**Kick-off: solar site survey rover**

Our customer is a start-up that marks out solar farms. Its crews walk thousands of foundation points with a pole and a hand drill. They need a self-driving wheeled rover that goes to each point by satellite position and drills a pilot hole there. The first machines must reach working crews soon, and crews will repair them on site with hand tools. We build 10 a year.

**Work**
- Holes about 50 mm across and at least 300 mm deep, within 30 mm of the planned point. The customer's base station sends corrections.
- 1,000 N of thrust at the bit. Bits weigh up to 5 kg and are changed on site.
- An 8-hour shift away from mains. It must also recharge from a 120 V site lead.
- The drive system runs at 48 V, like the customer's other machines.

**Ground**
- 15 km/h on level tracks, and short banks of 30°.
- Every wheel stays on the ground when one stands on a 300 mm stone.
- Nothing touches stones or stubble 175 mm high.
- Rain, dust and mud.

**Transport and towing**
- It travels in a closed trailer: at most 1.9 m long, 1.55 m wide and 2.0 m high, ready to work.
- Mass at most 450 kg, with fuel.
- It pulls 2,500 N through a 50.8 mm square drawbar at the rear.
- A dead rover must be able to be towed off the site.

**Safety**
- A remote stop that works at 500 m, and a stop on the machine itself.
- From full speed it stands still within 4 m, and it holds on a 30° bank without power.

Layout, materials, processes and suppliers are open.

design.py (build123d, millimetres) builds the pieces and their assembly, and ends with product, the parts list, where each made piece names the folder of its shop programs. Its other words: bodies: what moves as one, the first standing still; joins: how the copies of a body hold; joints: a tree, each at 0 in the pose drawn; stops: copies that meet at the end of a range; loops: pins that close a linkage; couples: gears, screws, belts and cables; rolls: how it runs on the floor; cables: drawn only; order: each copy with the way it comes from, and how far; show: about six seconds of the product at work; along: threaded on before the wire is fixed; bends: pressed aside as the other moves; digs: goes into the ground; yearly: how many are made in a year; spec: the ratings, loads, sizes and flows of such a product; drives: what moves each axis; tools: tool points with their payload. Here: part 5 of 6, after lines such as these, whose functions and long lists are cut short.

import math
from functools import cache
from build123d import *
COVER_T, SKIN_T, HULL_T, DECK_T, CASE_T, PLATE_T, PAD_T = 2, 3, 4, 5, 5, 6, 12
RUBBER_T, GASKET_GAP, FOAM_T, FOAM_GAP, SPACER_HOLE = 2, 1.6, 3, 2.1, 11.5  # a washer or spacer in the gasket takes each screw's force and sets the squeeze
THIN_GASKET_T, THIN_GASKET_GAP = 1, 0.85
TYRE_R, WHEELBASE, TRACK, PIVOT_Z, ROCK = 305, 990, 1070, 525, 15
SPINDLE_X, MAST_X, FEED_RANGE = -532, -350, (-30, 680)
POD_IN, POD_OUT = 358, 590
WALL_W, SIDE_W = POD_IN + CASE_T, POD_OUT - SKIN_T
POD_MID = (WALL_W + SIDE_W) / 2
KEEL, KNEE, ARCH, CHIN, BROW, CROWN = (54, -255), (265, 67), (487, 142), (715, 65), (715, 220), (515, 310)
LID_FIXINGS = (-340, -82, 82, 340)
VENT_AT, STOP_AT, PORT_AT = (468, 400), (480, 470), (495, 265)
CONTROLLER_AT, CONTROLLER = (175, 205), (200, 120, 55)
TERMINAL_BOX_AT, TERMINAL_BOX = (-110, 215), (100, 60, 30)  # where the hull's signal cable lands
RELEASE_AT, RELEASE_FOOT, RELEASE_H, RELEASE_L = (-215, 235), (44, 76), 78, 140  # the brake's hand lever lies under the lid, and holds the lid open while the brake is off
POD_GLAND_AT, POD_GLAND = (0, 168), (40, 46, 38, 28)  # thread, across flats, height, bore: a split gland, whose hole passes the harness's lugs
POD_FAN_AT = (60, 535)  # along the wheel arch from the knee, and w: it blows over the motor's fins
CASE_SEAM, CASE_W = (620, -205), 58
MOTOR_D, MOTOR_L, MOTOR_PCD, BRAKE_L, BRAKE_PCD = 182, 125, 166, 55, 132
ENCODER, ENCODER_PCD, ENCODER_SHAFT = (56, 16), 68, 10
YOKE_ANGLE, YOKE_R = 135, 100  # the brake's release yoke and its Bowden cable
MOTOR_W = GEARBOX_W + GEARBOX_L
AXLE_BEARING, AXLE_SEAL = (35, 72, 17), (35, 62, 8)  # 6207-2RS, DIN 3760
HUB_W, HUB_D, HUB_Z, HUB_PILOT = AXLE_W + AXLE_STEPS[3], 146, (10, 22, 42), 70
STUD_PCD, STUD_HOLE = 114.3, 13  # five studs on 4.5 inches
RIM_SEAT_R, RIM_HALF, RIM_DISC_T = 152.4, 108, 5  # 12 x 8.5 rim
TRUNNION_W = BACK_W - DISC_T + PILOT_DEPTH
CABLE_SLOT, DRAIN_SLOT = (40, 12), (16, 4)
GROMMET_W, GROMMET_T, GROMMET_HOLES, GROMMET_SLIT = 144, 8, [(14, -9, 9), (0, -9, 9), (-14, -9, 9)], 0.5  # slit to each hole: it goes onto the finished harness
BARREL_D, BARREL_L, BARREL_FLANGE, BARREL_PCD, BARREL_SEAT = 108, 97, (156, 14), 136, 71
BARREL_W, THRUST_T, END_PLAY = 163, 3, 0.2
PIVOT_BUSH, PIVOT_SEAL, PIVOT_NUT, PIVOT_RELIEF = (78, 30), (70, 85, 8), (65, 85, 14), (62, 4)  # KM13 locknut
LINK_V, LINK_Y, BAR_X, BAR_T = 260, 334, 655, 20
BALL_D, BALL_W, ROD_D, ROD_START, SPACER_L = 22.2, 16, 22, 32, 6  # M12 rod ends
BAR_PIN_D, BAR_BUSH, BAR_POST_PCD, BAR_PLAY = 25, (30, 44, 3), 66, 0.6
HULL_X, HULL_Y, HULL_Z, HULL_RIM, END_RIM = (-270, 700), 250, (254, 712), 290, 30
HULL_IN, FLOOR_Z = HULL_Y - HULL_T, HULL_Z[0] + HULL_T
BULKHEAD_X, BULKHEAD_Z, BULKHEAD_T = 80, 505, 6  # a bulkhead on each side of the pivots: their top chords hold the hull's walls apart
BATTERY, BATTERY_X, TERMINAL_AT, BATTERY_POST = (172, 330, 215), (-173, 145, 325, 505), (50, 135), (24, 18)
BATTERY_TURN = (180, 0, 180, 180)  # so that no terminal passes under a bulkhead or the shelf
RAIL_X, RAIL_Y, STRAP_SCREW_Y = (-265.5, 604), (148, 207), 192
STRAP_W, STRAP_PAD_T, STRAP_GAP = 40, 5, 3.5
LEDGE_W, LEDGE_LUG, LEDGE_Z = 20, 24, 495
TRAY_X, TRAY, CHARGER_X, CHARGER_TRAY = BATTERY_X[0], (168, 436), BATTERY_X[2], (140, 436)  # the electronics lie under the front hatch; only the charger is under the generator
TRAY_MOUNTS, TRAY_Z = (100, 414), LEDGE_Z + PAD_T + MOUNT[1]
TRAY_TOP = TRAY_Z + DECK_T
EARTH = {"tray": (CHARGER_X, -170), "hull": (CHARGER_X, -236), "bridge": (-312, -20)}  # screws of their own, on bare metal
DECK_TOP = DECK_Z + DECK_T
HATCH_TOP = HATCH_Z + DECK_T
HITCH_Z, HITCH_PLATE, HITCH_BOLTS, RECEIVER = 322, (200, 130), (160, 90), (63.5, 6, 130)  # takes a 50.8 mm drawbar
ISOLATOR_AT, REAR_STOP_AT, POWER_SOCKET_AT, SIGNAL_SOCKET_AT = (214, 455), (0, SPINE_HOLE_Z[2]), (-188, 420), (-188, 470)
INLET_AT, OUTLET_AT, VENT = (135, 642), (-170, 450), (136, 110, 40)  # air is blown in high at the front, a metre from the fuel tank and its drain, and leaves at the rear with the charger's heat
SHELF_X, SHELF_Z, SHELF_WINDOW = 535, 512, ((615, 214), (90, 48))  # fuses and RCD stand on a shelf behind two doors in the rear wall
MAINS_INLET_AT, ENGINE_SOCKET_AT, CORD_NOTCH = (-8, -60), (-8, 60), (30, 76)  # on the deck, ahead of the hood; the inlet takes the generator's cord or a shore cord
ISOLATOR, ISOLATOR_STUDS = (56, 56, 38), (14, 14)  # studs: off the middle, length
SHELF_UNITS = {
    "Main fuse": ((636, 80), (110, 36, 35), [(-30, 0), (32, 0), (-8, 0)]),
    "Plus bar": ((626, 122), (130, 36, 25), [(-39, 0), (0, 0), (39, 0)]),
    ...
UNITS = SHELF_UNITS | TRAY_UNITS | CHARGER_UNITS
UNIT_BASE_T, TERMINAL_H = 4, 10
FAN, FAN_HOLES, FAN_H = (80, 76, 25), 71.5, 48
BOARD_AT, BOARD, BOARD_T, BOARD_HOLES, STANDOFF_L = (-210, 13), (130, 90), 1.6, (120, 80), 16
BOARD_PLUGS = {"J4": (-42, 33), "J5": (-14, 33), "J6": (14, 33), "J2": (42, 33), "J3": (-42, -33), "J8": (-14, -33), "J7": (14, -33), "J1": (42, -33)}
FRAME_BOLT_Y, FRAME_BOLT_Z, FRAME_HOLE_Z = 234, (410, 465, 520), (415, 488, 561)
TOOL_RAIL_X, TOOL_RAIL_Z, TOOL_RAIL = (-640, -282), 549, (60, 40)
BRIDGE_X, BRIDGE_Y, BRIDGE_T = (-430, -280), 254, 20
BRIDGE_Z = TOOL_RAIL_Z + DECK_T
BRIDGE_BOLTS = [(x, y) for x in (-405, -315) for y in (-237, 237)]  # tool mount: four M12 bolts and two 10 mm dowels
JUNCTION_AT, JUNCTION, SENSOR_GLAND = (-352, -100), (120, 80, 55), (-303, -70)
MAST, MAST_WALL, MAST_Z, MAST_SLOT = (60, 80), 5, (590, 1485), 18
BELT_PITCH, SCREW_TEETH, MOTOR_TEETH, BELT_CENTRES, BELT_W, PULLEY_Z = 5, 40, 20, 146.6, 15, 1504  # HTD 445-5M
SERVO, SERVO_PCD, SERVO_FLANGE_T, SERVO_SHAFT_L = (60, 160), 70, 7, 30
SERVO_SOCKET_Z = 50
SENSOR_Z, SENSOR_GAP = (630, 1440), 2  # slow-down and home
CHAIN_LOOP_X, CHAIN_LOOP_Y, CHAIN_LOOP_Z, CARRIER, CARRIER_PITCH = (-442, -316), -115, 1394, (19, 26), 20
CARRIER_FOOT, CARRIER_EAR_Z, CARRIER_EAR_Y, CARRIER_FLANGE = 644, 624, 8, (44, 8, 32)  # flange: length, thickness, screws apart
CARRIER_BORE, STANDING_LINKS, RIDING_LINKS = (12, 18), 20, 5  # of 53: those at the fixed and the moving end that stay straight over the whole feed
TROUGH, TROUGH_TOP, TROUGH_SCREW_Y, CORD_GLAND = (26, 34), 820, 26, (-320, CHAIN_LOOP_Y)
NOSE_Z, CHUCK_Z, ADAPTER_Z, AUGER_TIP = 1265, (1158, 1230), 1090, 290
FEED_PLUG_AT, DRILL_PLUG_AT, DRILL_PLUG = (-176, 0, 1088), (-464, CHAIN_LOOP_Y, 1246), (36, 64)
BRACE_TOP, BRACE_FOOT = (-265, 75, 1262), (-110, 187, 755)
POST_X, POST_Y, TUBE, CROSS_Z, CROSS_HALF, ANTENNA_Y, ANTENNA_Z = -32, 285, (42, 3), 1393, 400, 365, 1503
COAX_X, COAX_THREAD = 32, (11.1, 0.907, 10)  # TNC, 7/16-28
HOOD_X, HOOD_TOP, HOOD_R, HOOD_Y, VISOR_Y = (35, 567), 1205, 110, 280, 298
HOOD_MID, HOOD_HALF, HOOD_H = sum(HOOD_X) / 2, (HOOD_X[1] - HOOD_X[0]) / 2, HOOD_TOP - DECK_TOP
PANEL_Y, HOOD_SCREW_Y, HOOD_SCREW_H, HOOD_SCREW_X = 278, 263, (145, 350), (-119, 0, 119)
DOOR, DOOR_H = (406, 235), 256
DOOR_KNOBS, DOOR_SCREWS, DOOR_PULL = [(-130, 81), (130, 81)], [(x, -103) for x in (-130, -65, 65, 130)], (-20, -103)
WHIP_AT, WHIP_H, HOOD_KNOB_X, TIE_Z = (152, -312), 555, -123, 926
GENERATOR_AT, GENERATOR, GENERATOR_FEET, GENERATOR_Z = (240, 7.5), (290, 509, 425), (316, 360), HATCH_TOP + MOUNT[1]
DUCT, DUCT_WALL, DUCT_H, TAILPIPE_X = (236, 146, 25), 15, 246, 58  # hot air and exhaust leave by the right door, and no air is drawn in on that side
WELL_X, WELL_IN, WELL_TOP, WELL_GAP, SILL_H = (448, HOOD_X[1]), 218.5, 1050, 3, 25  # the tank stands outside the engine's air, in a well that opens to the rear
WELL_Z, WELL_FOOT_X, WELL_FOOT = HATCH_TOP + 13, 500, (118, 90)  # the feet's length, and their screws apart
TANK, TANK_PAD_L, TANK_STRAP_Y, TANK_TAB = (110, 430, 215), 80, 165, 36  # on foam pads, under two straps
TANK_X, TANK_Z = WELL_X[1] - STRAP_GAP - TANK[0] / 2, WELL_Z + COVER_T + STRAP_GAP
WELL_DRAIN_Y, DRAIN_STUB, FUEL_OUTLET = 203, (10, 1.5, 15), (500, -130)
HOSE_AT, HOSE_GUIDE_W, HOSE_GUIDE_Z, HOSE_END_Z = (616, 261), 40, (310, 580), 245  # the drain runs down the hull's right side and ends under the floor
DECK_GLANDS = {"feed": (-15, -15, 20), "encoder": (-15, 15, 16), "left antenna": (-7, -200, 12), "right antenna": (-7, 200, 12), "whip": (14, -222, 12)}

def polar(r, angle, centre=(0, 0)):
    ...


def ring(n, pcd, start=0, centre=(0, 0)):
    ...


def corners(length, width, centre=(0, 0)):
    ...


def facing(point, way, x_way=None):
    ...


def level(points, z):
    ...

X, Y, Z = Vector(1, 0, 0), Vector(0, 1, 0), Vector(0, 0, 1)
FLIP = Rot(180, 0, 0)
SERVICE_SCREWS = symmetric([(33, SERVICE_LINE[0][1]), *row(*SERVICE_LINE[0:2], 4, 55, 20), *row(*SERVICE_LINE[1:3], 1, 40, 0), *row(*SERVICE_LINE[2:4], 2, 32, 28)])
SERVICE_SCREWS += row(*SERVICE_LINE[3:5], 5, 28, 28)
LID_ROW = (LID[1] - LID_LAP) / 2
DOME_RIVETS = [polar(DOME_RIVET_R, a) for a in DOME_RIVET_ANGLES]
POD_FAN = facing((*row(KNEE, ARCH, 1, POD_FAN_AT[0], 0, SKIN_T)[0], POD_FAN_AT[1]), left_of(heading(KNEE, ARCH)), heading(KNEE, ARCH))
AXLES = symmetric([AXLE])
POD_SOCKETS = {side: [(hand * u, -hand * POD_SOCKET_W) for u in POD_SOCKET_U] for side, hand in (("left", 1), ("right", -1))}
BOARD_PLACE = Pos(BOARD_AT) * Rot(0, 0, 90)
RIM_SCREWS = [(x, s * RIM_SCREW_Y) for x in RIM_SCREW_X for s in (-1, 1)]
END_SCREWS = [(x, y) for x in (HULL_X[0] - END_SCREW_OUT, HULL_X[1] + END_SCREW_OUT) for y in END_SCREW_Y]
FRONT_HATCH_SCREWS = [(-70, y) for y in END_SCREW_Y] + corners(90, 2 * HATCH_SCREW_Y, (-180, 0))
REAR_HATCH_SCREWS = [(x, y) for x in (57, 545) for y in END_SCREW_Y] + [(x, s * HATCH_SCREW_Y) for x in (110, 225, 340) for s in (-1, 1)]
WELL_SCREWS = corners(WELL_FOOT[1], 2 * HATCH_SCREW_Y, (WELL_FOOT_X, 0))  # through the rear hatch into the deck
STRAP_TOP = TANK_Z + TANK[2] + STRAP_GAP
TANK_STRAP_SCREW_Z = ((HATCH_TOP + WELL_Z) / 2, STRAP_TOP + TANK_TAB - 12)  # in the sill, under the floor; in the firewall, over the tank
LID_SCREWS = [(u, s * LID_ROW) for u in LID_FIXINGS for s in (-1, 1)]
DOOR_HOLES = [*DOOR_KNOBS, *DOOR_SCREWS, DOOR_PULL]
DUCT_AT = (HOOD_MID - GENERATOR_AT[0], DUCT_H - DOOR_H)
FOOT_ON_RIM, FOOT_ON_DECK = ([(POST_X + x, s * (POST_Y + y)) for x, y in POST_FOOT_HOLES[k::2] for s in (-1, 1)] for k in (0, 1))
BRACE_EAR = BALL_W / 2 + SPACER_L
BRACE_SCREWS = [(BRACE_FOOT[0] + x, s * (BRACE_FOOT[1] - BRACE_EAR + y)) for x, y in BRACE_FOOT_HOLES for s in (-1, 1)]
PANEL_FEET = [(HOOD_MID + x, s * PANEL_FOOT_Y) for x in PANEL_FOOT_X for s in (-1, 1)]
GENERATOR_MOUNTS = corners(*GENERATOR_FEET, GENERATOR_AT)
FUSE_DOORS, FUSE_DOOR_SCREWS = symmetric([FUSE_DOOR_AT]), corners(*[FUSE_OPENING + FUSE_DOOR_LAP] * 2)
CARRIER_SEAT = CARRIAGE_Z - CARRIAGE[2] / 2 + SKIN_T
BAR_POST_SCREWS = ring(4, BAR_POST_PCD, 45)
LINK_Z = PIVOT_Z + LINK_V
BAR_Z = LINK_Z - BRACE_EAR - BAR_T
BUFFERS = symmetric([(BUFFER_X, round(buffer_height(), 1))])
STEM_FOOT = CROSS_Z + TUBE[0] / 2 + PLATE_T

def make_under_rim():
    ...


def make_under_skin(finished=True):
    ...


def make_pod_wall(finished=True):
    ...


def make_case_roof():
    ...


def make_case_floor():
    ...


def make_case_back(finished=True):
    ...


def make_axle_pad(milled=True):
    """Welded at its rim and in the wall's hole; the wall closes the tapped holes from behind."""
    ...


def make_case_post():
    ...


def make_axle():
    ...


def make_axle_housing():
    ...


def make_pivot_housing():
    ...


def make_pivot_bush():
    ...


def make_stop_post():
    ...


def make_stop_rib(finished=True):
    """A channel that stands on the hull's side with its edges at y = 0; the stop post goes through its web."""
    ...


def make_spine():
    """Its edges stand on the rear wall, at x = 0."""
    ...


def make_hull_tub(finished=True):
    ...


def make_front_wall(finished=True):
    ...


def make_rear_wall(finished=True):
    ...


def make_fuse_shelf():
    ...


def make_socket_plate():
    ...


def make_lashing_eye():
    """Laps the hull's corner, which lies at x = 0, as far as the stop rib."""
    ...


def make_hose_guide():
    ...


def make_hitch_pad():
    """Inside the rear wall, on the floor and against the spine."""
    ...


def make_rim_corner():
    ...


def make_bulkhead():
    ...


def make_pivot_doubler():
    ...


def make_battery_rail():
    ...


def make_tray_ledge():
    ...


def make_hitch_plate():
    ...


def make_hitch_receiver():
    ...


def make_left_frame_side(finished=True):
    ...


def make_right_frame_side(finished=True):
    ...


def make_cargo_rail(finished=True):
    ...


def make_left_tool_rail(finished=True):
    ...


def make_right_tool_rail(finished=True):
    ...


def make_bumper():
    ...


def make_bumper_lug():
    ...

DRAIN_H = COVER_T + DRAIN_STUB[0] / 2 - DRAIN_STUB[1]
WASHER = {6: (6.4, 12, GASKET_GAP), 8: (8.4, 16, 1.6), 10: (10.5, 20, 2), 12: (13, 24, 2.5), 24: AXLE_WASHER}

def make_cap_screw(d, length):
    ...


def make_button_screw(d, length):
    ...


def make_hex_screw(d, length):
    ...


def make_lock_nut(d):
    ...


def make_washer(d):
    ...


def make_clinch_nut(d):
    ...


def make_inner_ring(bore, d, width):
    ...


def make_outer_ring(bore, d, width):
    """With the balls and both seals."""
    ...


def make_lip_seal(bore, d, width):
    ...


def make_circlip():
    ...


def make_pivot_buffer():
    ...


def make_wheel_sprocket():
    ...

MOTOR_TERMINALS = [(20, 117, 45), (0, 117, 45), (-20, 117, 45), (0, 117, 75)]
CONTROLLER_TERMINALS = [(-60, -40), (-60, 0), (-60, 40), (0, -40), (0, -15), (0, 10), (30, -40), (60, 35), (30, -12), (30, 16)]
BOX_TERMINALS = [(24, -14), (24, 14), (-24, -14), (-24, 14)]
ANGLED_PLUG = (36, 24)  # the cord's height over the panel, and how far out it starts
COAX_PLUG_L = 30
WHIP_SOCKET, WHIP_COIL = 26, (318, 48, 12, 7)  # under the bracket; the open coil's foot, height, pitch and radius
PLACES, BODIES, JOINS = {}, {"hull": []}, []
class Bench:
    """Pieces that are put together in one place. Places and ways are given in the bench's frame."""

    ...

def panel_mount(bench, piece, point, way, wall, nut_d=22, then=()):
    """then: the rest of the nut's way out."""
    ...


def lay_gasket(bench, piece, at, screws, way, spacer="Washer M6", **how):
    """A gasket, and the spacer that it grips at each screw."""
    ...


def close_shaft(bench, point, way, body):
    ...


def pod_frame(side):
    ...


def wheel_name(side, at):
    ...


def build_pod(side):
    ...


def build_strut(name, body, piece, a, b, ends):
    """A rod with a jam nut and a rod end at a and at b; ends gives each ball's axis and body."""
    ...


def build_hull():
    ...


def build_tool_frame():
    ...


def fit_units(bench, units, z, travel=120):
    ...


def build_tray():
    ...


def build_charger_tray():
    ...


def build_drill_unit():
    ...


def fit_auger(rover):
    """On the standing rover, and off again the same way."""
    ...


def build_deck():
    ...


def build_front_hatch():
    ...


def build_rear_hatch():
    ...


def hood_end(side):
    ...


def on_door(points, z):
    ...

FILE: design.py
def hang_door(rover, side):
    end = Bench("hood end", "hull", hood_end(side))
    end.steps, door = rover.steps, end.aside(f"hood door {side}", frame=Pos(0, DOOR_H, FOAM_GAP))
    plate = door.put("Exhaust door" if side > 0 else "Hood door", Location())
    if side > 0:
        door.put("Duct seal", Pos(*DUCT_AT, -DUCT[2]), -Z, join=("glue", plate))  # with silicone adhesive
    end.take(door, Z, 100)
    for piece, points in (("Knob screw M5x12", DOOR_KNOBS), ("Button screw M5x10", DOOR_SCREWS), ("Pull knob", [DOOR_PULL])):
        end.fasten(piece, on_door(points, FOAM_GAP + COVER_T), Z)


def build_hood():
    hood = Bench("hood", "hull", Pos(HOOD_MID, 0, DECK_TOP))
    shell = hood.put("Hood", Location())
    hood.fasten("Clinch nut M5", [(HOOD_KNOB_X, 0, HOOD_H - COVER_T)], -Z, join=("press", shell))
    hood.fasten("Pull knob", [(HOOD_KNOB_X, 0, HOOD_H)], Z)
    for _, y in (MAINS_INLET_AT, ENGINE_SOCKET_AT):
        hood.put("Cord grommet", facing((-HOOD_HALF, y, 0), X, Y), -Z, join=("glue", shell))
    for side in (-1, 1):
        end = Bench(f"hood panel {side}", "hull", hood_end(side))
        panel, screw, inside = end.put("Exhaust panel" if side > 0 else "Hood panel", Location()), HOOD_SCREW_Y - PANEL_Y, 2 * COVER_T
        for way in (-X, X):
            end.fasten("Clinch nut M5", [(way.X * (HOOD_HALF - inside), y, screw) for y in HOOD_SCREW_H], -way, 30, join=("press", panel))
        end.fasten("Clinch nut M5", [(x, HOOD_H - inside, screw) for x in HOOD_SCREW_X], -Y, 30, join=("press", panel))
        end.fasten("Clinch nut M5", on_door(DOOR_HOLES, -COVER_T), -Z, join=("press", panel))
        lay_gasket(end, "Door gasket", Pos(0, DOOR_H), on_door(DOOR_HOLES, 0), Z, "Gasket spacer", join=("glue", panel))
        hood.take(end, Y * side, 80)
    for way in (-X, X):
        hood.fasten("Button screw M5x10", [(way.X * HOOD_HALF, s * HOOD_SCREW_Y, z) for z in HOOD_SCREW_H for s in (-1, 1)], way)
    roof = [(x, s * HOOD_SCREW_Y) for s in (-1, 1) for x in HOOD_SCREW_X]
    whip = hood.aside("whip antenna", frame=Pos(WHIP_AT[0] - HOOD_MID, WHIP_AT[1], HOOD_H))
    whip.put("Whip bracket", Location())
    panel_mount(whip, "Whip antenna", (0, 0, SKIN_T), Z, SKIN_T, 16)
    whip.fasten("Coax plug", [(0, 0, SKIN_T - WHIP_SOCKET + COAX_THREAD[2] - 2)], -Z)
    hood.take(whip, Z, 80)
    hood.fasten("Button screw M5x12", level(roof[:2], HOOD_H + SKIN_T), Z)
    hood.fasten("Button screw M5x10", level(roof[2:], HOOD_H), Z)
    return hood


def build_tank():
    well = Bench("tank well", "hull", Pos(TANK_X, 0, WELL_Z))  # TIG-welded, liquid-tight
    band, front, rear = well.put("Tank well", Location()), WELL_X[0] - TANK_X, WELL_X[1] - COVER_T - TANK_X
    sides = [well.put("Well side", Pos(WELL_FOOT_X - TANK_X, side * WELL_IN, HATCH_TOP - WELL_Z) * Rot(0, 0, 90 - 90 * side), Y * side, join=("weld", band)) for side in (-1, 1)]
    sill = well.put("Well sill", facing((rear, 0, 0), X, Y), X, join=("weld", band, *sides))
    well.put("Drain stub", facing((rear, WELL_DRAIN_Y, DRAIN_H), X), X, join=("weld", sill))
    straps, (low, high), middle = (-TANK_STRAP_Y, TANK_STRAP_Y), (z - WELL_Z for z in TANK_STRAP_SCREW_Z), TANK_Z - WELL_Z + TANK[2] / 2
    for x, z, plate in ((rear, low, sill), (front, high, band)):
        well.fasten("Clinch nut M5", [(x, y, z) for y in straps], -X, 30, join=("press", plate))
    panel_mount(well, "Gland M16", (FUEL_OUTLET[0] - TANK_X, FUEL_OUTLET[1], WELL_TOP - WELL_Z), Z, COVER_T, 16)
    for side, wall in zip((-1, 1), sides):
        well.put("Tank pad", Pos(0, side * TANK_STRAP_Y, COVER_T), path=[Z * 40, X * 200], join=("glue", band))
        well.put("Tank pad", facing((front + COVER_T, side * TANK_STRAP_Y, middle), X, Z), X, 200, join=("glue", band))
        well.put("Tank pad", facing((0, side * WELL_IN, middle), -Y * side, Z), path=[-Y * side * 10, X * 200], join=("glue", wall))
    well.put("Fuel tank", Pos(0, 0, TANK_Z - WELL_Z), path=[Z * SILL_H, X * 200])
    for y in straps:
        strap = well.aside(f"tank strap {y}", frame=Pos(0, y, 0))
        hoop = strap.put("Tank strap", Location())
        strap.put("Tank pad", facing((0, 0, STRAP_TOP - WELL_Z), -Z, X), path=[-Z * 10, Y * 60], join=("glue", hoop))
        strap.put("Tank pad", facing((rear + COVER_T, 0, middle), -X, Z), -X, 200, join=("glue", hoop))
        well.take(strap, X, 200)
    for x, z in ((rear + 2 * COVER_T, low), (front + 2 * COVER_T, high)):
        well.fasten("Button screw M5x10", [(x, y, z) for y in straps], X, 200)
    return well


def build_antenna_frame():
    frame = Bench("antenna frame", "hull", Pos(POST_X, 0, 0))  # TIG-welded
    cross, posts = frame.put("Cross tube", facing((0, 0, CROSS_Z), Y, Z)), []
    for side in (-1, 1):
        at = Pos(0, side * POST_Y, DECK_TOP) * Rot(0, 0, 90 - 90 * side)
        post = frame.put("Antenna post", at * Pos(0, 0, PLATE_T), -Z, 60, join=("weld", cross))
        frame.put("Post foot", at, -Z, 60, join=("weld", post))
        posts.append(post)
    for side in (-1, 1):
        seat = frame.put("Stem flange", Pos(0, side * ANTENNA_Y, STEM_FOOT - PLATE_T), join=("weld", cross))
        frame.put("Antenna stem", Pos(0, side * ANTENNA_Y, STEM_FOOT), join=("weld", seat))
    for side in (-1, 1):
        frame.unit(Z, 60, ("Antenna base", Pos(0, side * ANTENNA_Y, ANTENNA_Z), None), ("Radome", Pos(0, side * ANTENNA_Y, ANTENNA_Z + 24), None))
        frame.fasten("Coax plug", [(COAX_X, side * ANTENNA_Y, ANTENNA_Z - 2)], -Z, 30)
        frame.fasten("Tube plug", [(0, side * CROSS_HALF, CROSS_Z)], Y * side, join=("press", cross))
    for side, post in zip((-1, 1), posts):
        frame.put("Cable tie", Pos(0, side * POST_Y, TIE_Z), in_place="tied", join=("tie", post))
    return frame


BATTERY_LEADS = {(0, -1): -Y, (0, 1): X, (1, 1): -X, (1, -1): X, (2, -1): -X, (2, 1): X, (3, -1): -X, (3, 1): X}  # battery and side, from minus to plus, and the way that its cable leaves


def battery_post(k, side):
    return Vector(polar(TERMINAL_AT[0], BATTERY_TURN[k])[0] + BATTERY_X[k], side * TERMINAL_AT[1], FLOOR_Z + BATTERY[2])


def fit_batteries(rover):
    """Through the hatches: the two that reach under the deck are slid there before the middle one goes in."""
    lift, batteries = PAD_T + 1, {}
    for k, aside in ((0, 0), (1, 40), (3, -80), (2, 0)):
        way_in = {"path": [Z * lift, X * aside, Z * 480]} if aside else {}
        at = Pos(BATTERY_X[k], 0, FLOOR_Z) * Rot(0, 0, BATTERY_TURN[k])
        batteries[k] = rover.put("Battery", at, Z, 480, join=("rests", "Hull tub-1"), **way_in)  # in seats with 1 mm of play, pressed down by the strap's pad
    for k, x in enumerate(BATTERY_X):
        strap = rover.aside(f"battery strap {k + 1}", frame=Pos(x, 0, FLOOR_Z))
        band = strap.put("Battery strap", Pos(0, 0, PAD_T))
        strap.put("Strap pad", Pos(0, 0, BATTERY[2] + STRAP_GAP - STRAP_PAD_T), -Z, 240, join=("glue", band))
        rover.take(strap, Z, 480)
    rover.fasten("Cap screw M8x12", [(x, s * STRAP_SCREW_Y, FLOOR_Z + PAD_T + SKIN_T) for x in BATTERY_X for s in (-1, 1)], Z, 480)
    for (k, side), way in BATTERY_LEADS.items():
        rover.put("Terminal boot", facing(battery_post(k, side), Z, way), Z, 240, join=("press", batteries[k]))

def build_rover():
    rover = Bench("rover", "hull")
    rover.take(build_hull())
    rover.take(build_tool_frame(), -X, 60)
    bolts = [(s * FRAME_BOLT_Y, z) for z in FRAME_BOLT_Z for s in (-1, 1)]
    for side in (-1, 1):
        rover.fasten("Cap screw M10x20", [(HULL_X[0] + HULL_T, y, z) for y, z in bolts if y * side > 0], X, 30, then=[-Y * side * 80, Z * 400])
        rover.fasten("Lock nut M10", [(HULL_X[0] - SKIN_T, y, z) for y, z in bolts if y * side > 0], -X, 30, then=[-Y * side * 80, -X * 500])
    hitch = rover.aside("hitch", frame=facing((HULL_X[1], 0, HITCH_Z), X, Y))
    plate = hitch.put("Hitch plate", Location())
    hitch.put("Hitch receiver", Pos(0, 0, PLATE_T), join=("weld", plate))
    rover.take(hitch, X, 60)
    bolts = corners(*HITCH_BOLTS, (0, HITCH_Z))
    inside = HULL_X[1] - HULL_T
    rover.fasten("Cap screw M10x40", [(HULL_X[1] + PLATE_T, y, z) for y, z in bolts], X, 160)
    rover.fasten("Washer M10", [(inside - PAD_T, y, z) for y, z in bolts], -X, 200, then=[Z * 480])
    rover.fasten("Lock nut M10", [(inside - PAD_T - WASHER[10][2], y, z) for y, z in bolts], -X, 200, then=[Z * 480])
    benches = {side: Bench(side, f"{side} pod", pod_frame(side)) for side in ("left", "right")}
    stop_posts = iter(name for name in BODIES["hull"] if name.startswith("Stop post"))
    for side, on in benches.items():
        on.steps = rover.steps
        barrel = on.aside(f"{side} pivot housing", "hull")
        housing = barrel.put("Pivot housing", Pos(0, 0, BARREL_W))
        for z, way in ((0, -Z), (BARREL_L - 10 - PIVOT_BUSH[1], Z)):
            barrel.put("Pivot bush", Pos(0, 0, BARREL_W + z), way, 60, join=("press", housing))
        barrel.put("Pivot seal", Pos(0, 0, BARREL_W + BARREL_L - 9), Z, 40, join=("press", housing))
        on.take(barrel, path=[-Z * 100, Y * 300])
        on.fasten("Cap screw M8x25", level(ring(8, BARREL_PCD, 22.5), BARREL_W + BARREL_SEAT - BARREL_FLANGE[1]), -Z, 90, "hull")
        for at in BUFFERS if side == "left" else BUFFERS[::-1]:
            on.put("Pivot buffer", Pos(*at, POD_IN - CASE_W + 1), Z, 80, "hull", join=("press", next(stop_posts)))
    for side, on in benches.items():
        on.take(build_pod(side), Z, 220)
        on.put("Thrust washer", Pos(0, 0, BARREL_W - THRUST_T), -Z, 40)
        on.put("Pivot locknut", Pos(0, 0, BARREL_W - THRUST_T - END_PLAY) * FLIP, -Z, 40)
    for sockets in POD_SOCKETS.values():
        for (x, y), kind in zip(sockets, ("Power", "Power", "Pod")):
            panel_mount(rover, f"{kind} socket", (x, y, BULKHEAD_Z + HULL_T), Z, HULL_T, then=[X * 200, Z * 350])
            rover.fasten(f"{kind} plug", [(x, y, BULKHEAD_Z + HULL_T)], Z)
    mounts = [p for x in (TRAY_X, CHARGER_X) for p in corners(*TRAY_MOUNTS, (x, 0))]
    rover.fasten("Rubber mount", level(mounts, LEDGE_Z + PAD_T), Z, 240)
    rover.fasten("Cap screw M6x10", level([EARTH["hull"]], LEDGE_Z + PAD_T), Z, 240)
    for piece, x, at, out, then in (("Filter fan", HULL_X[0], INLET_AT, -X, [Z * 200]), ("Hull vent", HULL_X[1], OUTLET_AT, X, [-X * 160, Z * 400])):
        rover.put(piece, facing((x, *at), out, Y * out.X), out, 60)
        rover.fasten("Cap screw M4x10", [(x - out.X * HULL_T, y, z) for y, z in corners(FAN_HOLES, FAN_HOLES, at)], -out, 40, then=then)
    fit_units(rover, SHELF_UNITS, SHELF_Z, 220)
    for at in FUSE_DOORS:
        door = Bench("fuse door", "hull", facing((HULL_X[1], *at), X, Y))
        door.steps = rover.steps
        lay_gasket(door, "Fuse door gasket", Location(), level(FUSE_DOOR_SCREWS, 0), Z, "Gasket spacer", join=("glue", "Rear wall-1"))
        door.put("Fuse door", Pos(0, 0, FOAM_GAP))
        door.fasten("Knob screw M5x12", level(FUSE_DOOR_SCREWS, FOAM_GAP + SKIN_T), Z)
    isolator = facing((HULL_X[1] - HULL_T, *ISOLATOR_AT), X, Y)
    rover.put("Isolator", isolator, path=[-X * 210, Z * 320])
    rover.fasten("Panel nut M22", [(HULL_X[1], *ISOLATOR_AT)], X)
    rover.put("Isolator key", isolator, X, 40)
    panel_mount(rover, "Stop button", (HULL_X[1], *REAR_STOP_AT), X, HULL_T, then=[-X * 150, Z * 150])
    panel_mount(rover, "Tool socket", (HULL_X[0], *POWER_SOCKET_AT), -X, HULL_T, then=[Y * 60, Z * 400])
    panel_mount(rover, "Signal socket", (HULL_X[0], *SIGNAL_SOCKET_AT), -X, HULL_T, 16, then=[Y * 60, Z * 400])
    lay_gasket(rover, "Deck gasket", Pos(0, 0, HULL_Z[1]), level(RIM_SCREWS + END_SCREWS + FOOT_ON_RIM, HULL_Z[1]), Z, travel=200)
    rover.take(build_deck(), Z, 200)
    rover.fasten("Button screw M6x16", level(RIM_SCREWS + END_SCREWS[4:], DECK_TOP), Z, 200)
    rover.put("Bar post", Pos(BAR_X, 0, DECK_TOP))
    rover.fasten("Cap screw M8x25", [(BAR_X + x, y, DECK_TOP + 10) for x, y in BAR_POST_SCREWS], Z, 100)
    fit_batteries(rover)
    rover.take(build_tray(), Z, 220)
    rover.take(build_charger_tray(), Z, 220)
    rover.fasten("Cap screw M6x12", level(mounts, TRAY_TOP), Z, 220)
    lay_gasket(rover, "Front hatch gasket", Pos(0, 0, DECK_TOP), level(FRONT_HATCH_SCREWS + END_SCREWS[:4], DECK_TOP), Z, travel=200)
    lay_gasket(rover, "Rear hatch gasket", Pos(0, 0, DECK_TOP), level(REAR_HATCH_SCREWS + WELL_SCREWS, DECK_TOP), Z, travel=200)
    rover.take(build_front_hatch(), Z, 200)
    rover.take(build_rear_hatch(), Z, 200)
    rover.fasten("Button screw M6x25", level(END_SCREWS[:4], HATCH_TOP), Z, 200)
    rover.fasten("Button screw M6x16", level(FRONT_HATCH_SCREWS + REAR_HATCH_SCREWS, HATCH_TOP), Z, 200)
    rover.take(build_antenna_frame(), Z, 200)
    rover.fasten("Cap screw M6x20", level(FOOT_ON_RIM, DECK_TOP + PLATE_T), Z, 200)
    rover.fasten("Button screw M6x16", level(FOOT_ON_DECK, DECK_TOP + PLATE_T), Z, 60, then=[-X * 800])
    bar = rover.aside("balance bar", "balance bar", Pos(BAR_X, 0, BAR_Z))
    beam = bar.put("Balance bar", Location())
    bar.put("Bar bush", Location(), -Z, join=("press", beam))
    rover.take(bar, Z, 60)
    close_shaft(rover, (BAR_X, 0, BAR_Z + BAR_T + BAR_PLAY), Z, None)
    for side, on in benches.items():
        y = -LINK_Y if side == "left" else LINK_Y
        on.put("Link boss", Pos(0, LINK_V, POD_IN) * FLIP, Y, 150)
        rover.put("Ball spacer", Pos(BAR_X, y, BAR_Z + BAR_T), Z, 150, "balance bar")
        rover.take(build_strut(f"{side} link", f"{side} link", "Balance rod", Vector(0, y, LINK_Z), Vector(BAR_X, y, LINK_Z), [(Y, on.body), (Z, "balance bar")]), Z, 150)
        rover.fasten("Cap screw M12x40", [(BAR_X, y, LINK_Z + BALL_W / 2)], Z, 150, "balance bar")
        on.fasten("Cap screw M12x55", [(0, LINK_V, LINK_Y - BALL_W / 2)], -Z, 80)
        on.fasten("Washer M12", [(0, LINK_V, WALL_W)], Z, 100, then=[Y * 120])
        on.fasten("Lock nut M12", [(0, LINK_V, WALL_W + WASHER[12][2])], Z, 100, then=[Y * 120])
        cover = on.aside(f"{side} service cover")
        face = POD_OUT + THIN_GASKET_GAP + COVER_T
        plate = cover.put("Service cover", Pos(0, 0, face - COVER_T))
        cover.put("Dome", Pos(0, 0, face), -Z, 120, join=("glue", plate))
        cover.fasten("Rivet 5x4", level(DOME_RIVETS, face), Z, 120)
        on.put("Service gasket", Pos(0, 0, POD_OUT), Z, 120)
        on.take(cover, Z, 120)
        on.fasten("Button screw M5x10", level(SERVICE_SCREWS, face), Z, 140)
        lid = CROWN[1] + FOAM_GAP
        lay_gasket(on, "Lid gasket", facing((0, CROWN[1], POD_MID), Y, X), [(u, CROWN[1], POD_MID + w) for u, w in LID_SCREWS], Y, "Gasket spacer")
        on.put("Pod lid", facing((0, lid, POD_MID), Y, X), Y)
        for piece, s in (("Knob screw M5x12", 1), ("Button screw M5x10", -1)):
            on.fasten(piece, [(u, lid + SKIN_T, POD_MID + s * LID_ROW) for u in LID_FIXINGS], Y)
    rover.take(build_drill_unit(), path=[Z * 12, -X * 65, Z * 700])
    rover.fasten("Cap screw M12x45", level(BRIDGE_BOLTS, BRIDGE_Z + BRIDGE_T), Z, 300)
    for side in (-1, 1):
        for piece, z in (("Washer M12", TOOL_RAIL_Z), ("Lock nut M12", TOOL_RAIL_Z - WASHER[12][2])):
            rover.fasten(piece, [(x, y, z) for x, y in BRIDGE_BOLTS if y * side > 0], -Z, 40, then=[-Y * side * 55, -Z * 300])
    rover.fasten("Tool plug", [(HULL_X[0], *POWER_SOCKET_AT)], -X, 40)
    rover.fasten("Signal plug", [(HULL_X[0], *SIGNAL_SOCKET_AT)], -X, 40)
    for side in (-1, 1):
        top, foot = (Vector(x, side * y, z) for x, y, z in (BRACE_TOP, BRACE_FOOT))
        rover.put("Brace foot", Pos(foot.X, foot.Y - side * BRACE_EAR, HATCH_TOP) * Rot(0, 0, 90 - 90 * side), Z, 200)
        rover.fasten("Button screw M6x16", [(x, y, HATCH_TOP + DECK_T) for x, y in BRACE_SCREWS if y * side > 0], Z, 200)
        rover.fasten("Ball spacer", [p - Y * side * BRACE_EAR for p in (top, foot)], Y * side, 40)
        rover.take(build_strut(f"brace {side}", "hull", "Mast brace", top, foot, [(Y, None)] * 2), path=[Y * side * 30, Z * 30, X * 300])
        rover.fasten("Cap screw M12x45", [p + Y * side * BALL_W / 2 for p in (top, foot)], Y * side, 60)
        rover.fasten("Lock nut M12", [p - Y * side * (BRACE_EAR + DECK_T) for p in (top, foot)], -Y * side, 25, then=[X * 400])
    rover.put("Feed plug", Pos(FEED_PLUG_AT), X, 400)
    rover.fasten("Rubber mount", level(GENERATOR_MOUNTS, HATCH_TOP), Z)
    rover.put("Generator", Pos(*GENERATOR_AT, GENERATOR_Z), Z, 950)
    rover.fasten("Cap screw M6x10", level(GENERATOR_MOUNTS, GENERATOR_Z + 4), Z, 480)
    rover.put("Mains plug", Pos(*MAINS_INLET_AT, DECK_TOP), Z, 60)
    rover.fasten("Signal plug", [(*ENGINE_SOCKET_AT, DECK_TOP)], Z)
    rover.take(build_tank(), Z, 500)
    rover.fasten("Button screw M6x20", level(WELL_SCREWS, HATCH_TOP + SKIN_T), Z, 400)
    rover.take(build_hood(), Z, 950)
    rover.put("Tailpipe", facing((GENERATOR_AT[0] + TAILPIPE_X, GENERATOR_AT[1] + GENERATOR[1] / 2, DECK_TOP + DUCT_H), Y), Y, 100)
    for side in (-1, 1):
        rover.fasten("Button screw M5x12", [(x, y, DECK_TOP + COVER_T) for x, y in PANEL_FEET if y * side > 0], Z, 20, then=[Y * side * 14, Z * 600])
        hang_door(rover, side)
    for side, on in benches.items():
        for at in AXLES:
            wheel = on.aside(wheel_name(side, at), wheel_name(side, at), Pos(*at, TRACK / 2))
            rim = wheel.put("Rim", Location())
            wheel.put("Tyre", Location(), Z, 300, join=("press", rim))  # the beads are levered over the flange and seated by the air
            on.take(wheel, Z, 350)
            on.fasten("Wheel nut", level(ring(5, STUD_PCD, 0, at), HUB_W + HUB_Z[1] + RIM_DISC_T), Z, 240, wheel.body)
    fit_auger(rover)
    return rover


ORDER = build_rover().steps

# ================================================================ harness
RED, DARK, ORANGE, PALE, GREEN = "#b3261e rubber", "black rubber", "#d9731a rubber", "#c9c9c4 rubber", "#5c9a2e rubber"
MAIN, MOTOR_LEAD, LIGHT = 11, 9, 4.5  # single cores of 35, 25 and 4 mm2
MAINS, DRILL_CORD = 9.2, 9.6  # 3 x 2.5 mm2; 5 x 1.5 mm2, for field, armature and earth
SERVO_LEAD = 11.5  # 4 x 2.5 mm2 for the phases and earth, and 2 x 0.75 mm2 for the brake
MULTICORE, SIGNAL = 7, 5  # 8 x 0.5 mm2, screened; 4 x 0.75 mm2, or coax. The pod's signal cable is 12 x 0.75 mm2, 9 mm thick
CABLES = []


def lead(d, finish, *way):
    """A cable along corners, rounded to 3.6 diameters where the legs allow. A name among the corners is the body that carries those after it."""
    body, places = "hull", []
    for item in way:
        body = item if isinstance(item, str) else body
        places += [] if isinstance(item, str) else [(body, Vector(item))]
    legs = [b - a for (_, a), (_, b) in zip(places, places[1:])]
    reach = [0, *(3.6 * d * math.tan(math.radians(u.get_angle(v)) / 2) for u, v in zip(legs, legs[1:])), 0]
    room = [1, *(min(1, leg.length / max(a + b, 1e-6)) for leg, a, b in zip(legs, reach, reach[1:])), 1]
    through = []
    for k, leg in enumerate(legs):
        along = leg.normalized()
        for n, sense in ((k, 1), (k + 1, -1)):
            at = places[n][1] + along * (sense * reach[n] * min(room[n:n + 2]))
            if not through or math.dist(at, through[-1][1]) > 0.5:
                through.append([places[n][0], [round(v, 1) for v in at], [round(v, 3) for v in along]])
    CABLES.append({"d": d, "finish": finish, "through": through})


def terminal(name, k):
    """On a unit of the trays or the shelf, or a plug of the control board."""
    if name == "Control board":
        return (BOARD_PLACE * Pos(*BOARD_PLUGS[k], TRAY_Z + STANDOFF_L + BOARD_T)).position
    at, size, terminals = UNITS[name]
    return Vector(*at, (SHELF_Z if name in SHELF_UNITS else TRAY_TOP) + size[2] + TERMINAL_H) + Vector(terminals[k])


def down_to(end, z, *by):
    """At the height z by the places given, then down onto a terminal."""
    at = terminal(*end)
    return [*level([*by, tuple(at)], z), at]


def up_from(end, z, *by):
    return down_to(end, z, *by[::-1])[::-1]


def jumper(d, finish, a, b, z, *by):
    lead(d, finish, *up_from(a, z, *by), *down_to(b, z))


def along(side, inward=0):
    """From the front tray through both bulkheads, and beside the rear hatch to the shelf."""
    return [(x, side * (y - inward)) for x, y in ((-100, 146), (100, 146), (180, 236), (480, 236))]


def through_deck(gland, above, below):
    x, y, _ = DECK_GLANDS[gland]
    return [(x, y, above), (x, y, below)]


def battery_lug(k, side, reach=BATTERY_POST[0] / 2):
    return battery_post(k, side) + BATTERY_LEADS[k, side] * reach + Z * (BATTERY_POST[1] - 5)


def wire_batteries():
    """48 V; the long runs lie in the gaps beside the batteries."""
    posts = list(BATTERY_LEADS)
    for a, b in zip(posts[1::2], posts[2::2]):
        lead(MAIN, DARK, battery_lug(*a), *([battery_lug(*a, 52), battery_lug(*b, 52)] if a[1] != b[1] else []), battery_lug(*b))
    corner = battery_lug(*posts[-1], 60)
    lead(MAIN, RED, battery_lug(*posts[-1]), corner, *down_to(("Main fuse", 0), 614, tuple(corner)))
    corner = battery_lug(*posts[0], 98)
    lead(MAIN, DARK, battery_lug(*posts[0]), corner, (corner.X, corner.Y, 350), (425, corner.Y, 350), *down_to(("Minus bar", 0), 602, (425, corner.Y), (500, -100)))
    (y, z), (apart, stud_l), back = ISOLATOR_AT, ISOLATOR_STUDS, HULL_X[1] - HULL_T - ISOLATOR[2]
    lead(MAIN, RED, (back - stud_l, y - apart, z), (600, y - apart, z), *down_to(("Main fuse", 1), 688, (600, y - apart)))
    lead(MAIN, RED, (back - stud_l, y + apart, z), (604, y + apart, z), *down_to(("Plus bar", 2), 690, (604, y + apart)))
    left, right = POD_SOCKETS.values()
    for finish, socket, y, low, x, end, z in (
            (RED, left[0], 232, 365, 510, ("Drive bar", 0), 574),
            (RED, right[0], 232, 400, 490, ("Drive bar", 1), 612),
            (DARK, left[1], -220, 380, 505, ("Minus bar", 1), 592),
            (DARK, right[1], -220, 365, 520, ("Minus bar", 2), 638)):
        lead(MOTOR_LEAD, finish, (*socket, BULKHEAD_Z + HULL_T - 20), (*socket, low), (socket[0], y, low), (x, y, low), *down_to(end, z, (x, y)))


def wire_hull():
    for d, finish, a, b, z, *by in (
            (MAIN, RED, ("Plus bar", 0), ("Contactor", 1), 674),
            (MAIN, RED, ("Contactor", 0), ("Drive bar", 2), 662),
            (LIGHT, RED, ("Main fuse", 2), ("Charger", 1), 630),
            (LIGHT, DARK, ("Minus bar", 3), ("Charger", 0), 698),
            (LIGHT, RED, ("Plus bar", 1), ("Battery guard", 0), 678, (594, 70)),
            (LIGHT, RED, ("Battery guard", 1), ("Converter", 0), 590),
            (LIGHT, DARK, ("Minus bar", 5), ("Converter", 1), 636),
            (LIGHT, RED, ("Feed drive", 0), ("Drive bar", 3), 628, *along(1)[1:]),
            (LIGHT, DARK, ("Feed drive", 1), ("Minus bar", 4), 646, *along(1, 10)[1:], (520, 30), (540, -55)),
            (MAINS, ORANGE, ("Drill relay", 0), ("Charger", 2), 700),
            (SIGNAL, PALE, ("Computer", 0), ("Converter", 2), 632, *along(-1)),
            (SIGNAL, PALE, ("Control board", "J1"), ("Converter", 3), 650, *along(-1)),
            (SIGNAL, PALE, ("Safety relay", 5), ("Converter", 4), 662, *along(-1, 10)),
            (MULTICORE, PALE, ("Control board", "J6"), ("Drill relay", 1), 676, *along(-1, 10)),
            (SIGNAL, PALE, ("Computer", 3), ("Control board", "J2"), 692),
            (SIGNAL, PALE, ("Feed drive", 2), ("Control board", "J5"), 588),
            (SIGNAL, PALE, ("Safety relay", 2), ("Control board", "J7"), 668),
            (SIGNAL, PALE, ("Safety relay", 4), ("Feed drive", 5), 614),
            (SIGNAL, PALE, ("Safety relay", 8), ("Contactor", 2), 678, *along(1, 10)[1:]),
            (SIGNAL, PALE, ("Safety relay", 0), ("Radio", 0), 612),
            (SIGNAL, PALE, ("Computer", 2), ("Radio", 1), 620),
            (SIGNAL, PALE, ("Computer", 1), ("GNSS receiver", 2), 622)):
        jumper(d, finish, a, b, z, *by)
    (y, z), (_, high) = ISOLATOR_AT, REAR_STOP_AT
    lead(SIGNAL, PALE, (HULL_X[1] - HULL_T - ISOLATOR[2], y, z + 20), (630, y, z + 20), *down_to(("Safety relay", 9), 622, (630, y), *along(1)[:0:-1]))
    lead(SIGNAL, PALE, (HULL_X[1] - 40, 0, high), (598, 0, high), (520, 0, high), *down_to(("Safety relay", 3), 640, *along(1)[:0:-1]))
    y, z = INLET_AT
    lead(SIGNAL, PALE, (HULL_X[0], y, z), (-245, y, z), *down_to(("Charger", 3), 678, (-205, 95), (100, -100)))
    y, z = POWER_SOCKET_AT
    lead(DRILL_CORD, ORANGE, (HULL_X[0] + 20, y, z), (-200, y, z), (-140, -205, z), (465, -205, z), *down_to(("Drill relay", 3), 604, (465, -205)))
    y, z = SIGNAL_SOCKET_AT
    lead(SIGNAL, PALE, (HULL_X[0] + 16, y, z), (-215, y, z), (-100, -232, z), *down_to(("Control board", "J8"), 610, (-100, -232)))
    left, right = (sockets[2] for sockets in POD_SOCKETS.values())
    for (x, y), beside, riser, end, z in (
            (left, -3, (-70, -75), ("Control board", "J3"), 598),
            (left, 3, (-68, -98), ("Safety relay", 6), 664),
            (right, -3, (-70, 75), ("Control board", "J4"), 656),
            (right, 3, (-68, 98), ("Safety relay", 7), 628)):  # each pod's signal socket: bus and logic supply, and the safety circuits
        low = 452 - 3 * beside
        lead(SIGNAL if beside < 0 else MULTICORE, PALE, (x + beside, y, BULKHEAD_Z + HULL_T - 20), (x + beside, y, low), (*riser, low), *down_to(end, z, riser))


def wire_deck():
    face = GENERATOR_AT[0] - GENERATOR[0] / 2
    (x, y), z = MAINS_INLET_AT, DECK_TOP + ANGLED_PLUG[0]
    lead(MAINS, DARK, (face, -150, z), (60, -150, z), (60, y, z), (x + ANGLED_PLUG[1], y, z))
    lead(MAINS, ORANGE, (x, y, DECK_TOP - 20), *down_to(("Drill relay", 2), 622, (x, y), *along(-1, 22)[1:]))
    hull, tray = Vector(*EARTH["hull"], LEDGE_Z + PAD_T + 6), Vector(*EARTH["tray"], TRAY_TOP + 6)
    lead(LIGHT, GREEN, (x + 7.5, y, DECK_TOP - 20), *level([(x + 7.5, y), (100, y), (hull.X - 2.4, -200), tuple(hull - X * 2.4)], 636), hull - X * 2.4)
    lead(LIGHT, GREEN, hull + X * 2.4, *level([tuple(hull + X * 2.4), tuple(tray)], 565), tray)
    (x, y), z = ENGINE_SOCKET_AT, DECK_TOP + 64
    lead(SIGNAL, DARK, (face, 150, z), (60, 150, z), (60, y, z), (x, y, z), (x, y, DECK_TOP + 44))
    lead(SIGNAL, PALE, (x, y, DECK_TOP - 16), *down_to(("Safety relay", 1), 648, (x, y)))
    tank, filler = Vector(*FUEL_OUTLET, TANK_Z + TANK[2] + 10), Vector(*GENERATOR_AT, GENERATOR_Z) + Vector(60, -195, GENERATOR[2] - 25)
    lead(8, DARK, tank, *level([tuple(tank), tuple(filler)], filler.Z + 35), filler)
    stub, (x, y), edge = Vector(WELL_X[1] - COVER_T + DRAIN_STUB[2], WELL_DRAIN_Y, WELL_Z + DRAIN_H), HOSE_AT, HULL_RIM + 24
    lead(DRAIN_STUB[0], DARK, stub, (x, stub.Y, stub.Z - 2), (x, edge, DECK_TOP + 12), (x, edge, 675), (x, y, 615), (x, y, HOSE_END_Z))
    beside, plug = POST_X + TUBE[0] / 2 + 4, Vector(POST_X + COAX_X, ANTENNA_Y, ANTENNA_Z - 2 - COAX_PLUG_L)
    for k, (side, gland, z) in enumerate((
            (-1, "left antenna", 668),
            (1, "right antenna", 636))):
        lead(SIGNAL, DARK, (plug.X, side * plug.Y, plug.Z), (plug.X, side * plug.Y, CROSS_Z - 30), (beside, side * POST_Y, CROSS_Z - 40), (beside, side * POST_Y, 850),
             *through_deck(gland, 800, z), *down_to(("GNSS receiver", k), z, (-60, side * 118)))
    (x, y), z = WHIP_AT, 618
    top, sleeve_ends = HOOD_TOP + SKIN_T - WHIP_SOCKET + COAX_THREAD[2] - 2 - COAX_PLUG_L, [(143, -307.2, 1115), (137, -304, 1102)]
    lead(SIGNAL, DARK, (x, y, top), (x, y, 1135), sleeve_ends[0])
    lead(8, PALE, *sleeve_ends)
    lead(SIGNAL, DARK, sleeve_ends[1], (130, -303, 1092), (76, -303, 1054), (19, -303, 997), (2, -303, 935), (2, -303, 855), *through_deck("whip", 785, z), *down_to(("Radio", 2), z, (-55, -135)))
    plug, socket = Vector(FEED_PLUG_AT), Vector(MAST_X + BELT_CENTRES + SERVO[0] / 2 + 14, 0, MAST_Z[1] - SERVO_SOCKET_Z)
    for side, d, finish, gland, k, z in (
            (-1, SERVO_LEAD, DARK, "feed", 4, 610),
            (1, MULTICORE, PALE, "encoder", 3, 658)):
        apart = Y * side * 5
        lead(d, DARK, socket + apart, *(Vector(p) + apart for p in ((socket.X, socket.Y, 1280), (-186, 0, 1235), (plug.X, 0, 1160))), plug + Z * 20 + apart)
        lead(d, finish, plug - Z * 20 + apart, (plug.X, apart.Y, 1040), (-150 - 8 * side, 3 * apart.Y, 990), (-106 - 10 * side, 4 * apart.Y, 930), *through_deck(gland, 810, z), *down_to(("Feed drive", k), z))


def wire_pod(side):
    pod = Bench(side, f"{side} pod", pod_frame(side))
    on = lambda *points: [pod.point(p) for p in points]
    studs = [Vector(*CONTROLLER_AT, WALL_W + CONTROLLER[2] + TERMINAL_H) + Vector(p) for p in CONTROLLER_TERMINALS]
    box = [Vector(*TERMINAL_BOX_AT, WALL_W + TERMINAL_BOX[2] + TERMINAL_H) + Vector(p) for p in BOX_TERMINALS]
    out_of = lambda stud, w: on(stud, (stud.X, stud.Y, w))
    slot_w, plug_top = TRUNNION_W - CABLE_SLOT[1] + 5, BULKHEAD_Z + HULL_T + 56
    for (u, low, d), finish, socket, end, w in zip(GROMMET_HOLES, (RED, DARK, PALE), POD_SOCKETS[side], (studs[0], studs[2], box[0]), (465, 495, 440)):  # the harness: from its plugs through the hollow trunnion
        bay, gland = pod.point((u, low, 108)), (POD_GLAND_AT[0] + u * 2 / 3, POD_GLAND_AT[1])
        lead(d, finish, (*socket, plug_top), *level([socket, bay], plug_top + 36), bay, pod.body, *on((u, low, slot_w), (u, 80, slot_w), (*gland, slot_w), (*gland, w)), *out_of(end, w)[::-1])
    lead(MULTICORE, PALE, pod.body, *out_of(box[1], 510), *out_of(studs[1], 510)[::-1])
    for stud, (u, v, w), d, finish in zip(studs[3:], MOTOR_TERMINALS, [MOTOR_LEAD] * 3 + [MULTICORE], [ORANGE] * 3 + [PALE]):  # three phases; Hall sensors and thermistor
        lead(d, finish, pod.body, *out_of(stud, MOTOR_W + w), *on((u, stud.Y, MOTOR_W + w), (u, v, MOTOR_W + w)))
    brake = MOTOR_W + MOTOR_L
    lead(SIGNAL, DARK, pod.body, *out_of(box[2], 560), *on(*[(*polar(r, 160), w) for r, w in ((102, 560), (102, brake + 42), (75, brake + 42))]))
    lever, yoke = (RELEASE_AT[0], RELEASE_AT[1] - RELEASE_FOOT[0] / 2, WALL_W + RELEASE_H - 12), polar(YOKE_R, YOKE_ANGLE)
    lead(6, DARK, pod.body, *on(lever, (lever[0], 160, lever[2]), (-170, 110, 440), (*yoke, 490), (*yoke, brake + 1)))  # the brake's Bowden cable
    encoder = brake + BRAKE_L + 9
    lead(MULTICORE, PALE, pod.body, *out_of(studs[8], 565), *on(*[(*polar(r, 20), w) for r, w in ((104, 565), (104, encoder - 40), (82, encoder), (ENCODER[0] / 2, encoder))]))
    fan = [(POD_FAN * Pos(-FAN[2] / 2, 0, FAN_H + FAN[0] / 2 + rise)).position for rise in (0, 40)]
    lead(SIGNAL, PALE, pod.body, *out_of(studs[9], POD_FAN_AT[1]), *on(*fan[::-1]))
    u, w = STOP_AT
    lead(SIGNAL, PALE, pod.body, *out_of(box[3], w), *on((-60, 282, w), (330, 282, w), (400, CROWN[1] - 75, w), (u, CROWN[1] - 75, w), (u, CROWN[1] - 40, w)))
    lead(SIGNAL, PALE, pod.body, *out_of(studs[7], 500), *on((*PORT_AT, 500), (*PORT_AT, POD_OUT - 25)))


def wire_tool():
    box_side, under = JUNCTION_AT[1] + JUNCTION[1] / 2, BRIDGE_Z - JUNCTION[2]
    for (y, z), length, x, d in ((POWER_SOCKET_AT, 56, -370, DRILL_CORD), (SIGNAL_SOCKET_AT, 44, -335, SIGNAL)):
        lead(d, DARK, (HULL_X[0] - length, y, z), (x, y, z), (x, JUNCTION_AT[1], z), (x, JUNCTION_AT[1], under))
    (x, y), z = EARTH["bridge"], under + 26
    lead(LIGHT, GREEN, (x, box_side, z), (x, y, z), (x, y, BRIDGE_Z - 5))
    (moving, fixed), y, plug = CHAIN_LOOP_X, CHAIN_LOOP_Y, Vector(DRILL_PLUG_AT)
    inlet, loop = NOSE_Z + 75, [polar((fixed - moving) / 2 / math.cos(math.pi / 12), a, ((moving + fixed) / 2, CHAIN_LOOP_Z)) for a in range(15, 180, 30)]
    loop = ["carriage", *[(x, y, z) for x, z in loop]]
    lead(DRILL_CORD, DARK, (*CORD_GLAND, BRIDGE_Z), (*CORD_GLAND, CARRIER_EAR_Z - 18), (fixed, y, CARRIER_FOOT - 4), *loop, (moving, y, CARRIER_SEAT - SKIN_T))
    lead(CARRIER[0], "black plastic", (fixed, y, CARRIER_FOOT + STANDING_LINKS * CARRIER_PITCH), *loop, (moving, y, CARRIER_SEAT + RIDING_LINKS * CARRIER_PITCH))
    end = plug - X * DRILL_PLUG[1] / 2
    lead(DRILL_CORD, DARK, "carriage", end, end - X * 32, (end.X - 32, y + 35, plug.Z + 50), (-490, -95, inlet), (-490, -44.5, inlet))
    (x, y), beside = SENSOR_GLAND, MAST[1] / 2 + 13  # the gland has a two-hole insert, drawn as one bore
    for side, drop in ((-1, []), (1, [(MAST_X + 15, beside, z) for z in (SENSOR_Z[1], SENSOR_Z[0] + 15)])):
        z = SENSOR_Z[0] + 15 * bool(drop)
        lead(4, DARK, (MAST_X - 22, beside, SENSOR_Z[bool(drop)]), *drop, (x, beside, z), (x, y - 2.2 * side, z), (x, y - 2.2 * side, BRIDGE_Z))

# Rails
#   120 V AC, 18 A: the mains inlet takes the generator's cord, or a shore cord in its place; to the drill relay with its RCD, and on to the charger (13 A) or, by the five-pole power plug and the carrier, to the drill motor (11 A).
#     The charger hangs on a break contact, which sheds it while the drill runs, so it charges with isolator open and batteries flat. Earth: cord, inlet, hull, charger's tray; and by the power plug and the junction box to the mast bridge.
#   48 V, 200 A: four batteries in series, main fuse, isolator, plus bar with a 30 A fuse for the battery guard and the converter; all return by the minus bar.
#     The guard cuts the standing load off under 46 V, and gives it back for two minutes when the isolator is cycled, to start the generator.
#     The charger (25 A) lands on the batteries' side of the isolator, by a 30 A fuse of its own in the main fuse's holder, so nothing beyond the open isolator is live.
#   48 V switched, 200 A: contactor, drive bar with 125 A fuses for the traction controllers (85 A each at full power, 25 mm2, by single-pole plugs; 300 A peak in the phases) and 30 A for the feed drive (4 mm2).
#     Each traction controller feeds its pod's fan (0.1 A) from this rail. No brake hangs on it.
#   24 V, 10 A: converter, by three fused outputs to the computer (1.7 A with radio and receiver), to the control board J1 (0.7 A: logic, coils and limit switches) and to the safety relay's contacts (4 A: brakes and contactor).
# Drivers and inputs
#   Each pod's twelve-pole plug: CAN and 24 V from J3 (left) or J4 (right); from the safety relay two torque-off channels, the brake pair and two stop loops. All end in the pod's terminal box.
#   Traction motor: its traction controller, by three phase leads, a multicore for Hall sensors and thermistor (7 cores) and another for the encoder (8). It cuts the current back when motor or controller is hot.
#     CAN, logic supply and both torque-off channels reach it by a multicore from the terminal box.
#   Traction brake (1.7 A): a pair from the terminal box. Its plus comes through two safety contacts in series; the controller only switches its minus, for parking. A varistor makes it fall in fast.
#   Feed motor: the feed drive, by the servo lead (phases, earth, brake pair) and a multicore for the encoder, both through the in-line plug; CAN from J5; torque-off and the brake's plus from the safety relay.
#   Drill motor: the drill relay, which reverses the armature against the field; switched from J6 by a multicore (5 cores), which also reads its current.
#   Home and slow-down switches: J8, by the M12 signal plug, which doesn't fit the power socket. Computer: CAN on J2.
#   Filter fan: the charger's auxiliary output, which is live whenever the mains are; the charger delivers only with the fan's running signal, so the batteries are charged only while the hull is flushed.
#   Satellite antennas: the receiver; whip: the radio; each by coax.
#   Stop button on each pod: by terminal box and pod plug straight to the safety relay, as are the rear stop button, the isolator's auxiliary contact and the radio's stop contact.
#   The safety relay opens the plus of all three brakes and the torque-off inputs of all three drives, drops the contactor, takes the coil supply from the drill relay, and shorts the generator's ignition by the engine socket.
wire_batteries()
wire_hull()
wire_deck()
wire_pod("left")
wire_pod("right")
wire_tool()

if __name__ == "__main__":
    assembly = Compound(children=[
        PLACES["Hull tub"][0] * make_hull_tub(),  # Hull tub-1
        *[at * make_battery_rail() for at in PLACES["Battery rail"]],  # Battery rail
        *[at * make_tray_ledge() for at in PLACES["Tray ledge"]],  # Tray ledge
        *[at * make_pivot_doubler() for at in PLACES["Pivot doubler"]],  # Pivot doubler
        *[at * make_bulkhead() for at in PLACES["Bulkhead"]],  # Bulkhead
        PLACES["Socket plate"][0] * make_socket_plate(),  # Socket plate-1
        PLACES["Front wall"][0] * make_front_wall(),  # Front wall-1
        PLACES["Rear wall"][0] * make_rear_wall(),  # Rear wall-1
        PLACES["Spine"][0] * make_spine(),  # Spine-1
        *[at * make_hitch_pad() for at in PLACES["Hitch pad"]],  # Hitch pad
        PLACES["Fuse shelf"][0] * make_fuse_shelf(),  # Fuse shelf-1
        *[at * make_clinch_nut(6) for at in PLACES["Clinch nut M6"]],  # Clinch nut M6
        *[at * make_rim_corner() for at in PLACES["Rim corner"]],  # Rim corner
        *[at * make_stop_rib() for at in PLACES["Stop rib"]],  # Stop rib
        *[at * make_stop_post() for at in PLACES["Stop post"]],  # Stop post
        *[at * make_lashing_eye() for at in PLACES["Lashing eye"]],  # Lashing eye
        *[at * make_hose_guide() for at in PLACES["Hose guide"]],  # Hose guide
        PLACES["Bumper"][0] * make_bumper(),  # Bumper-1
        *[at * make_bumper_lug() for at in PLACES["Bumper lug"]],  # Bumper lug
        PLACES["Left frame side"][0] * make_left_frame_side(),  # Left frame side-1
        *[at * make_cargo_rail() for at in PLACES["Cargo rail"]],  # Cargo rail
        PLACES["Right frame side"][0] * make_right_frame_side(),  # Right frame side-1
        PLACES["Left tool rail"][0] * make_left_tool_rail(),  # Left tool rail-1
        *[at * make_button_screw(10, 20) for at in PLACES["Button screw M10x20"]],  # Button screw M10x20
        *[at * make_lock_nut(10) for at in PLACES["Lock nut M10"]],  # Lock nut M10
        PLACES["Right tool rail"][0] * make_right_tool_rail(),  # Right tool rail-1
        *[at * make_cap_screw(10, 20) for at in PLACES["Cap screw M10x20"]],  # Cap screw M10x20
        PLACES["Hitch plate"][0] * make_hitch_plate(),  # Hitch plate-1
        PLACES["Hitch receiver"][0] * make_hitch_receiver(),  # Hitch receiver-1
        *[at * make_cap_screw(10, 40) for at in PLACES["Cap screw M10x40"]],  # Cap screw M10x40
        *[at * make_washer(10) for at in PLACES["Washer M10"]],  # Washer M10
        *[at * make_pivot_housing() for at in PLACES["Pivot housing"]],  # Pivot housing
        *[at * make_pivot_bush() for at in PLACES["Pivot bush"]],  # Pivot bush
        *[at * make_lip_seal(*PIVOT_SEAL) for at in PLACES["Pivot seal"]],  # Pivot seal
        *[at * make_cap_screw(8, 25) for at in PLACES["Cap screw M8x25"]],  # Cap screw M8x25
        *[at * make_pivot_buffer() for at in PLACES["Pivot buffer"]],  # Pivot buffer
        *[at * make_pod_wall() for at in PLACES["Pod wall"]],  # Pod wall
        *[at * make_axle_pad() for at in PLACES["Axle pad"]],  # Axle pad
        *[at * make_under_skin() for at in PLACES["Under skin"]],  # Under skin
        *[at * make_under_rim() for at in PLACES["Under rim"]],  # Under rim
        *[at * make_case_roof() for at in PLACES["Case roof"]],  # Case roof
        *[at * make_case_floor() for at in PLACES["Case floor"]],  # Case floor
        *[at * make_case_post() for at in PLACES["Case post"]],  # Case post
        *[at * make_case_back() for at in PLACES["Case back"]],  # Case back
        *[at * make_axle_housing() for at in PLACES["Axle housing"]],  # Axle housing
        *[at * make_axle() for at in PLACES["Axle"]],  # Axle
        *[at * make_inner_ring(*AXLE_BEARING) for at in PLACES["Bearing 6207 inner"]],  # Bearing 6207 inner
        *[at * make_outer_ring(*AXLE_BEARING) for at in PLACES["Bearing 6207 outer"]],  # Bearing 6207 outer
        *[at * make_circlip() for at in PLACES["Circlip"]],  # Circlip
        *[at * make_lip_seal(*AXLE_SEAL) for at in PLACES["Axle seal"]],  # Axle seal
        *[at * make_washer(8) for at in PLACES["Washer M8"]],  # Washer M8
        *[at * make_hex_screw(8, 25) for at in PLACES["Hex screw M8x25"]],  # Hex screw M8x25
        *[at * make_wheel_sprocket() for at in PLACES["Wheel sprocket"]],  # Wheel sprocket
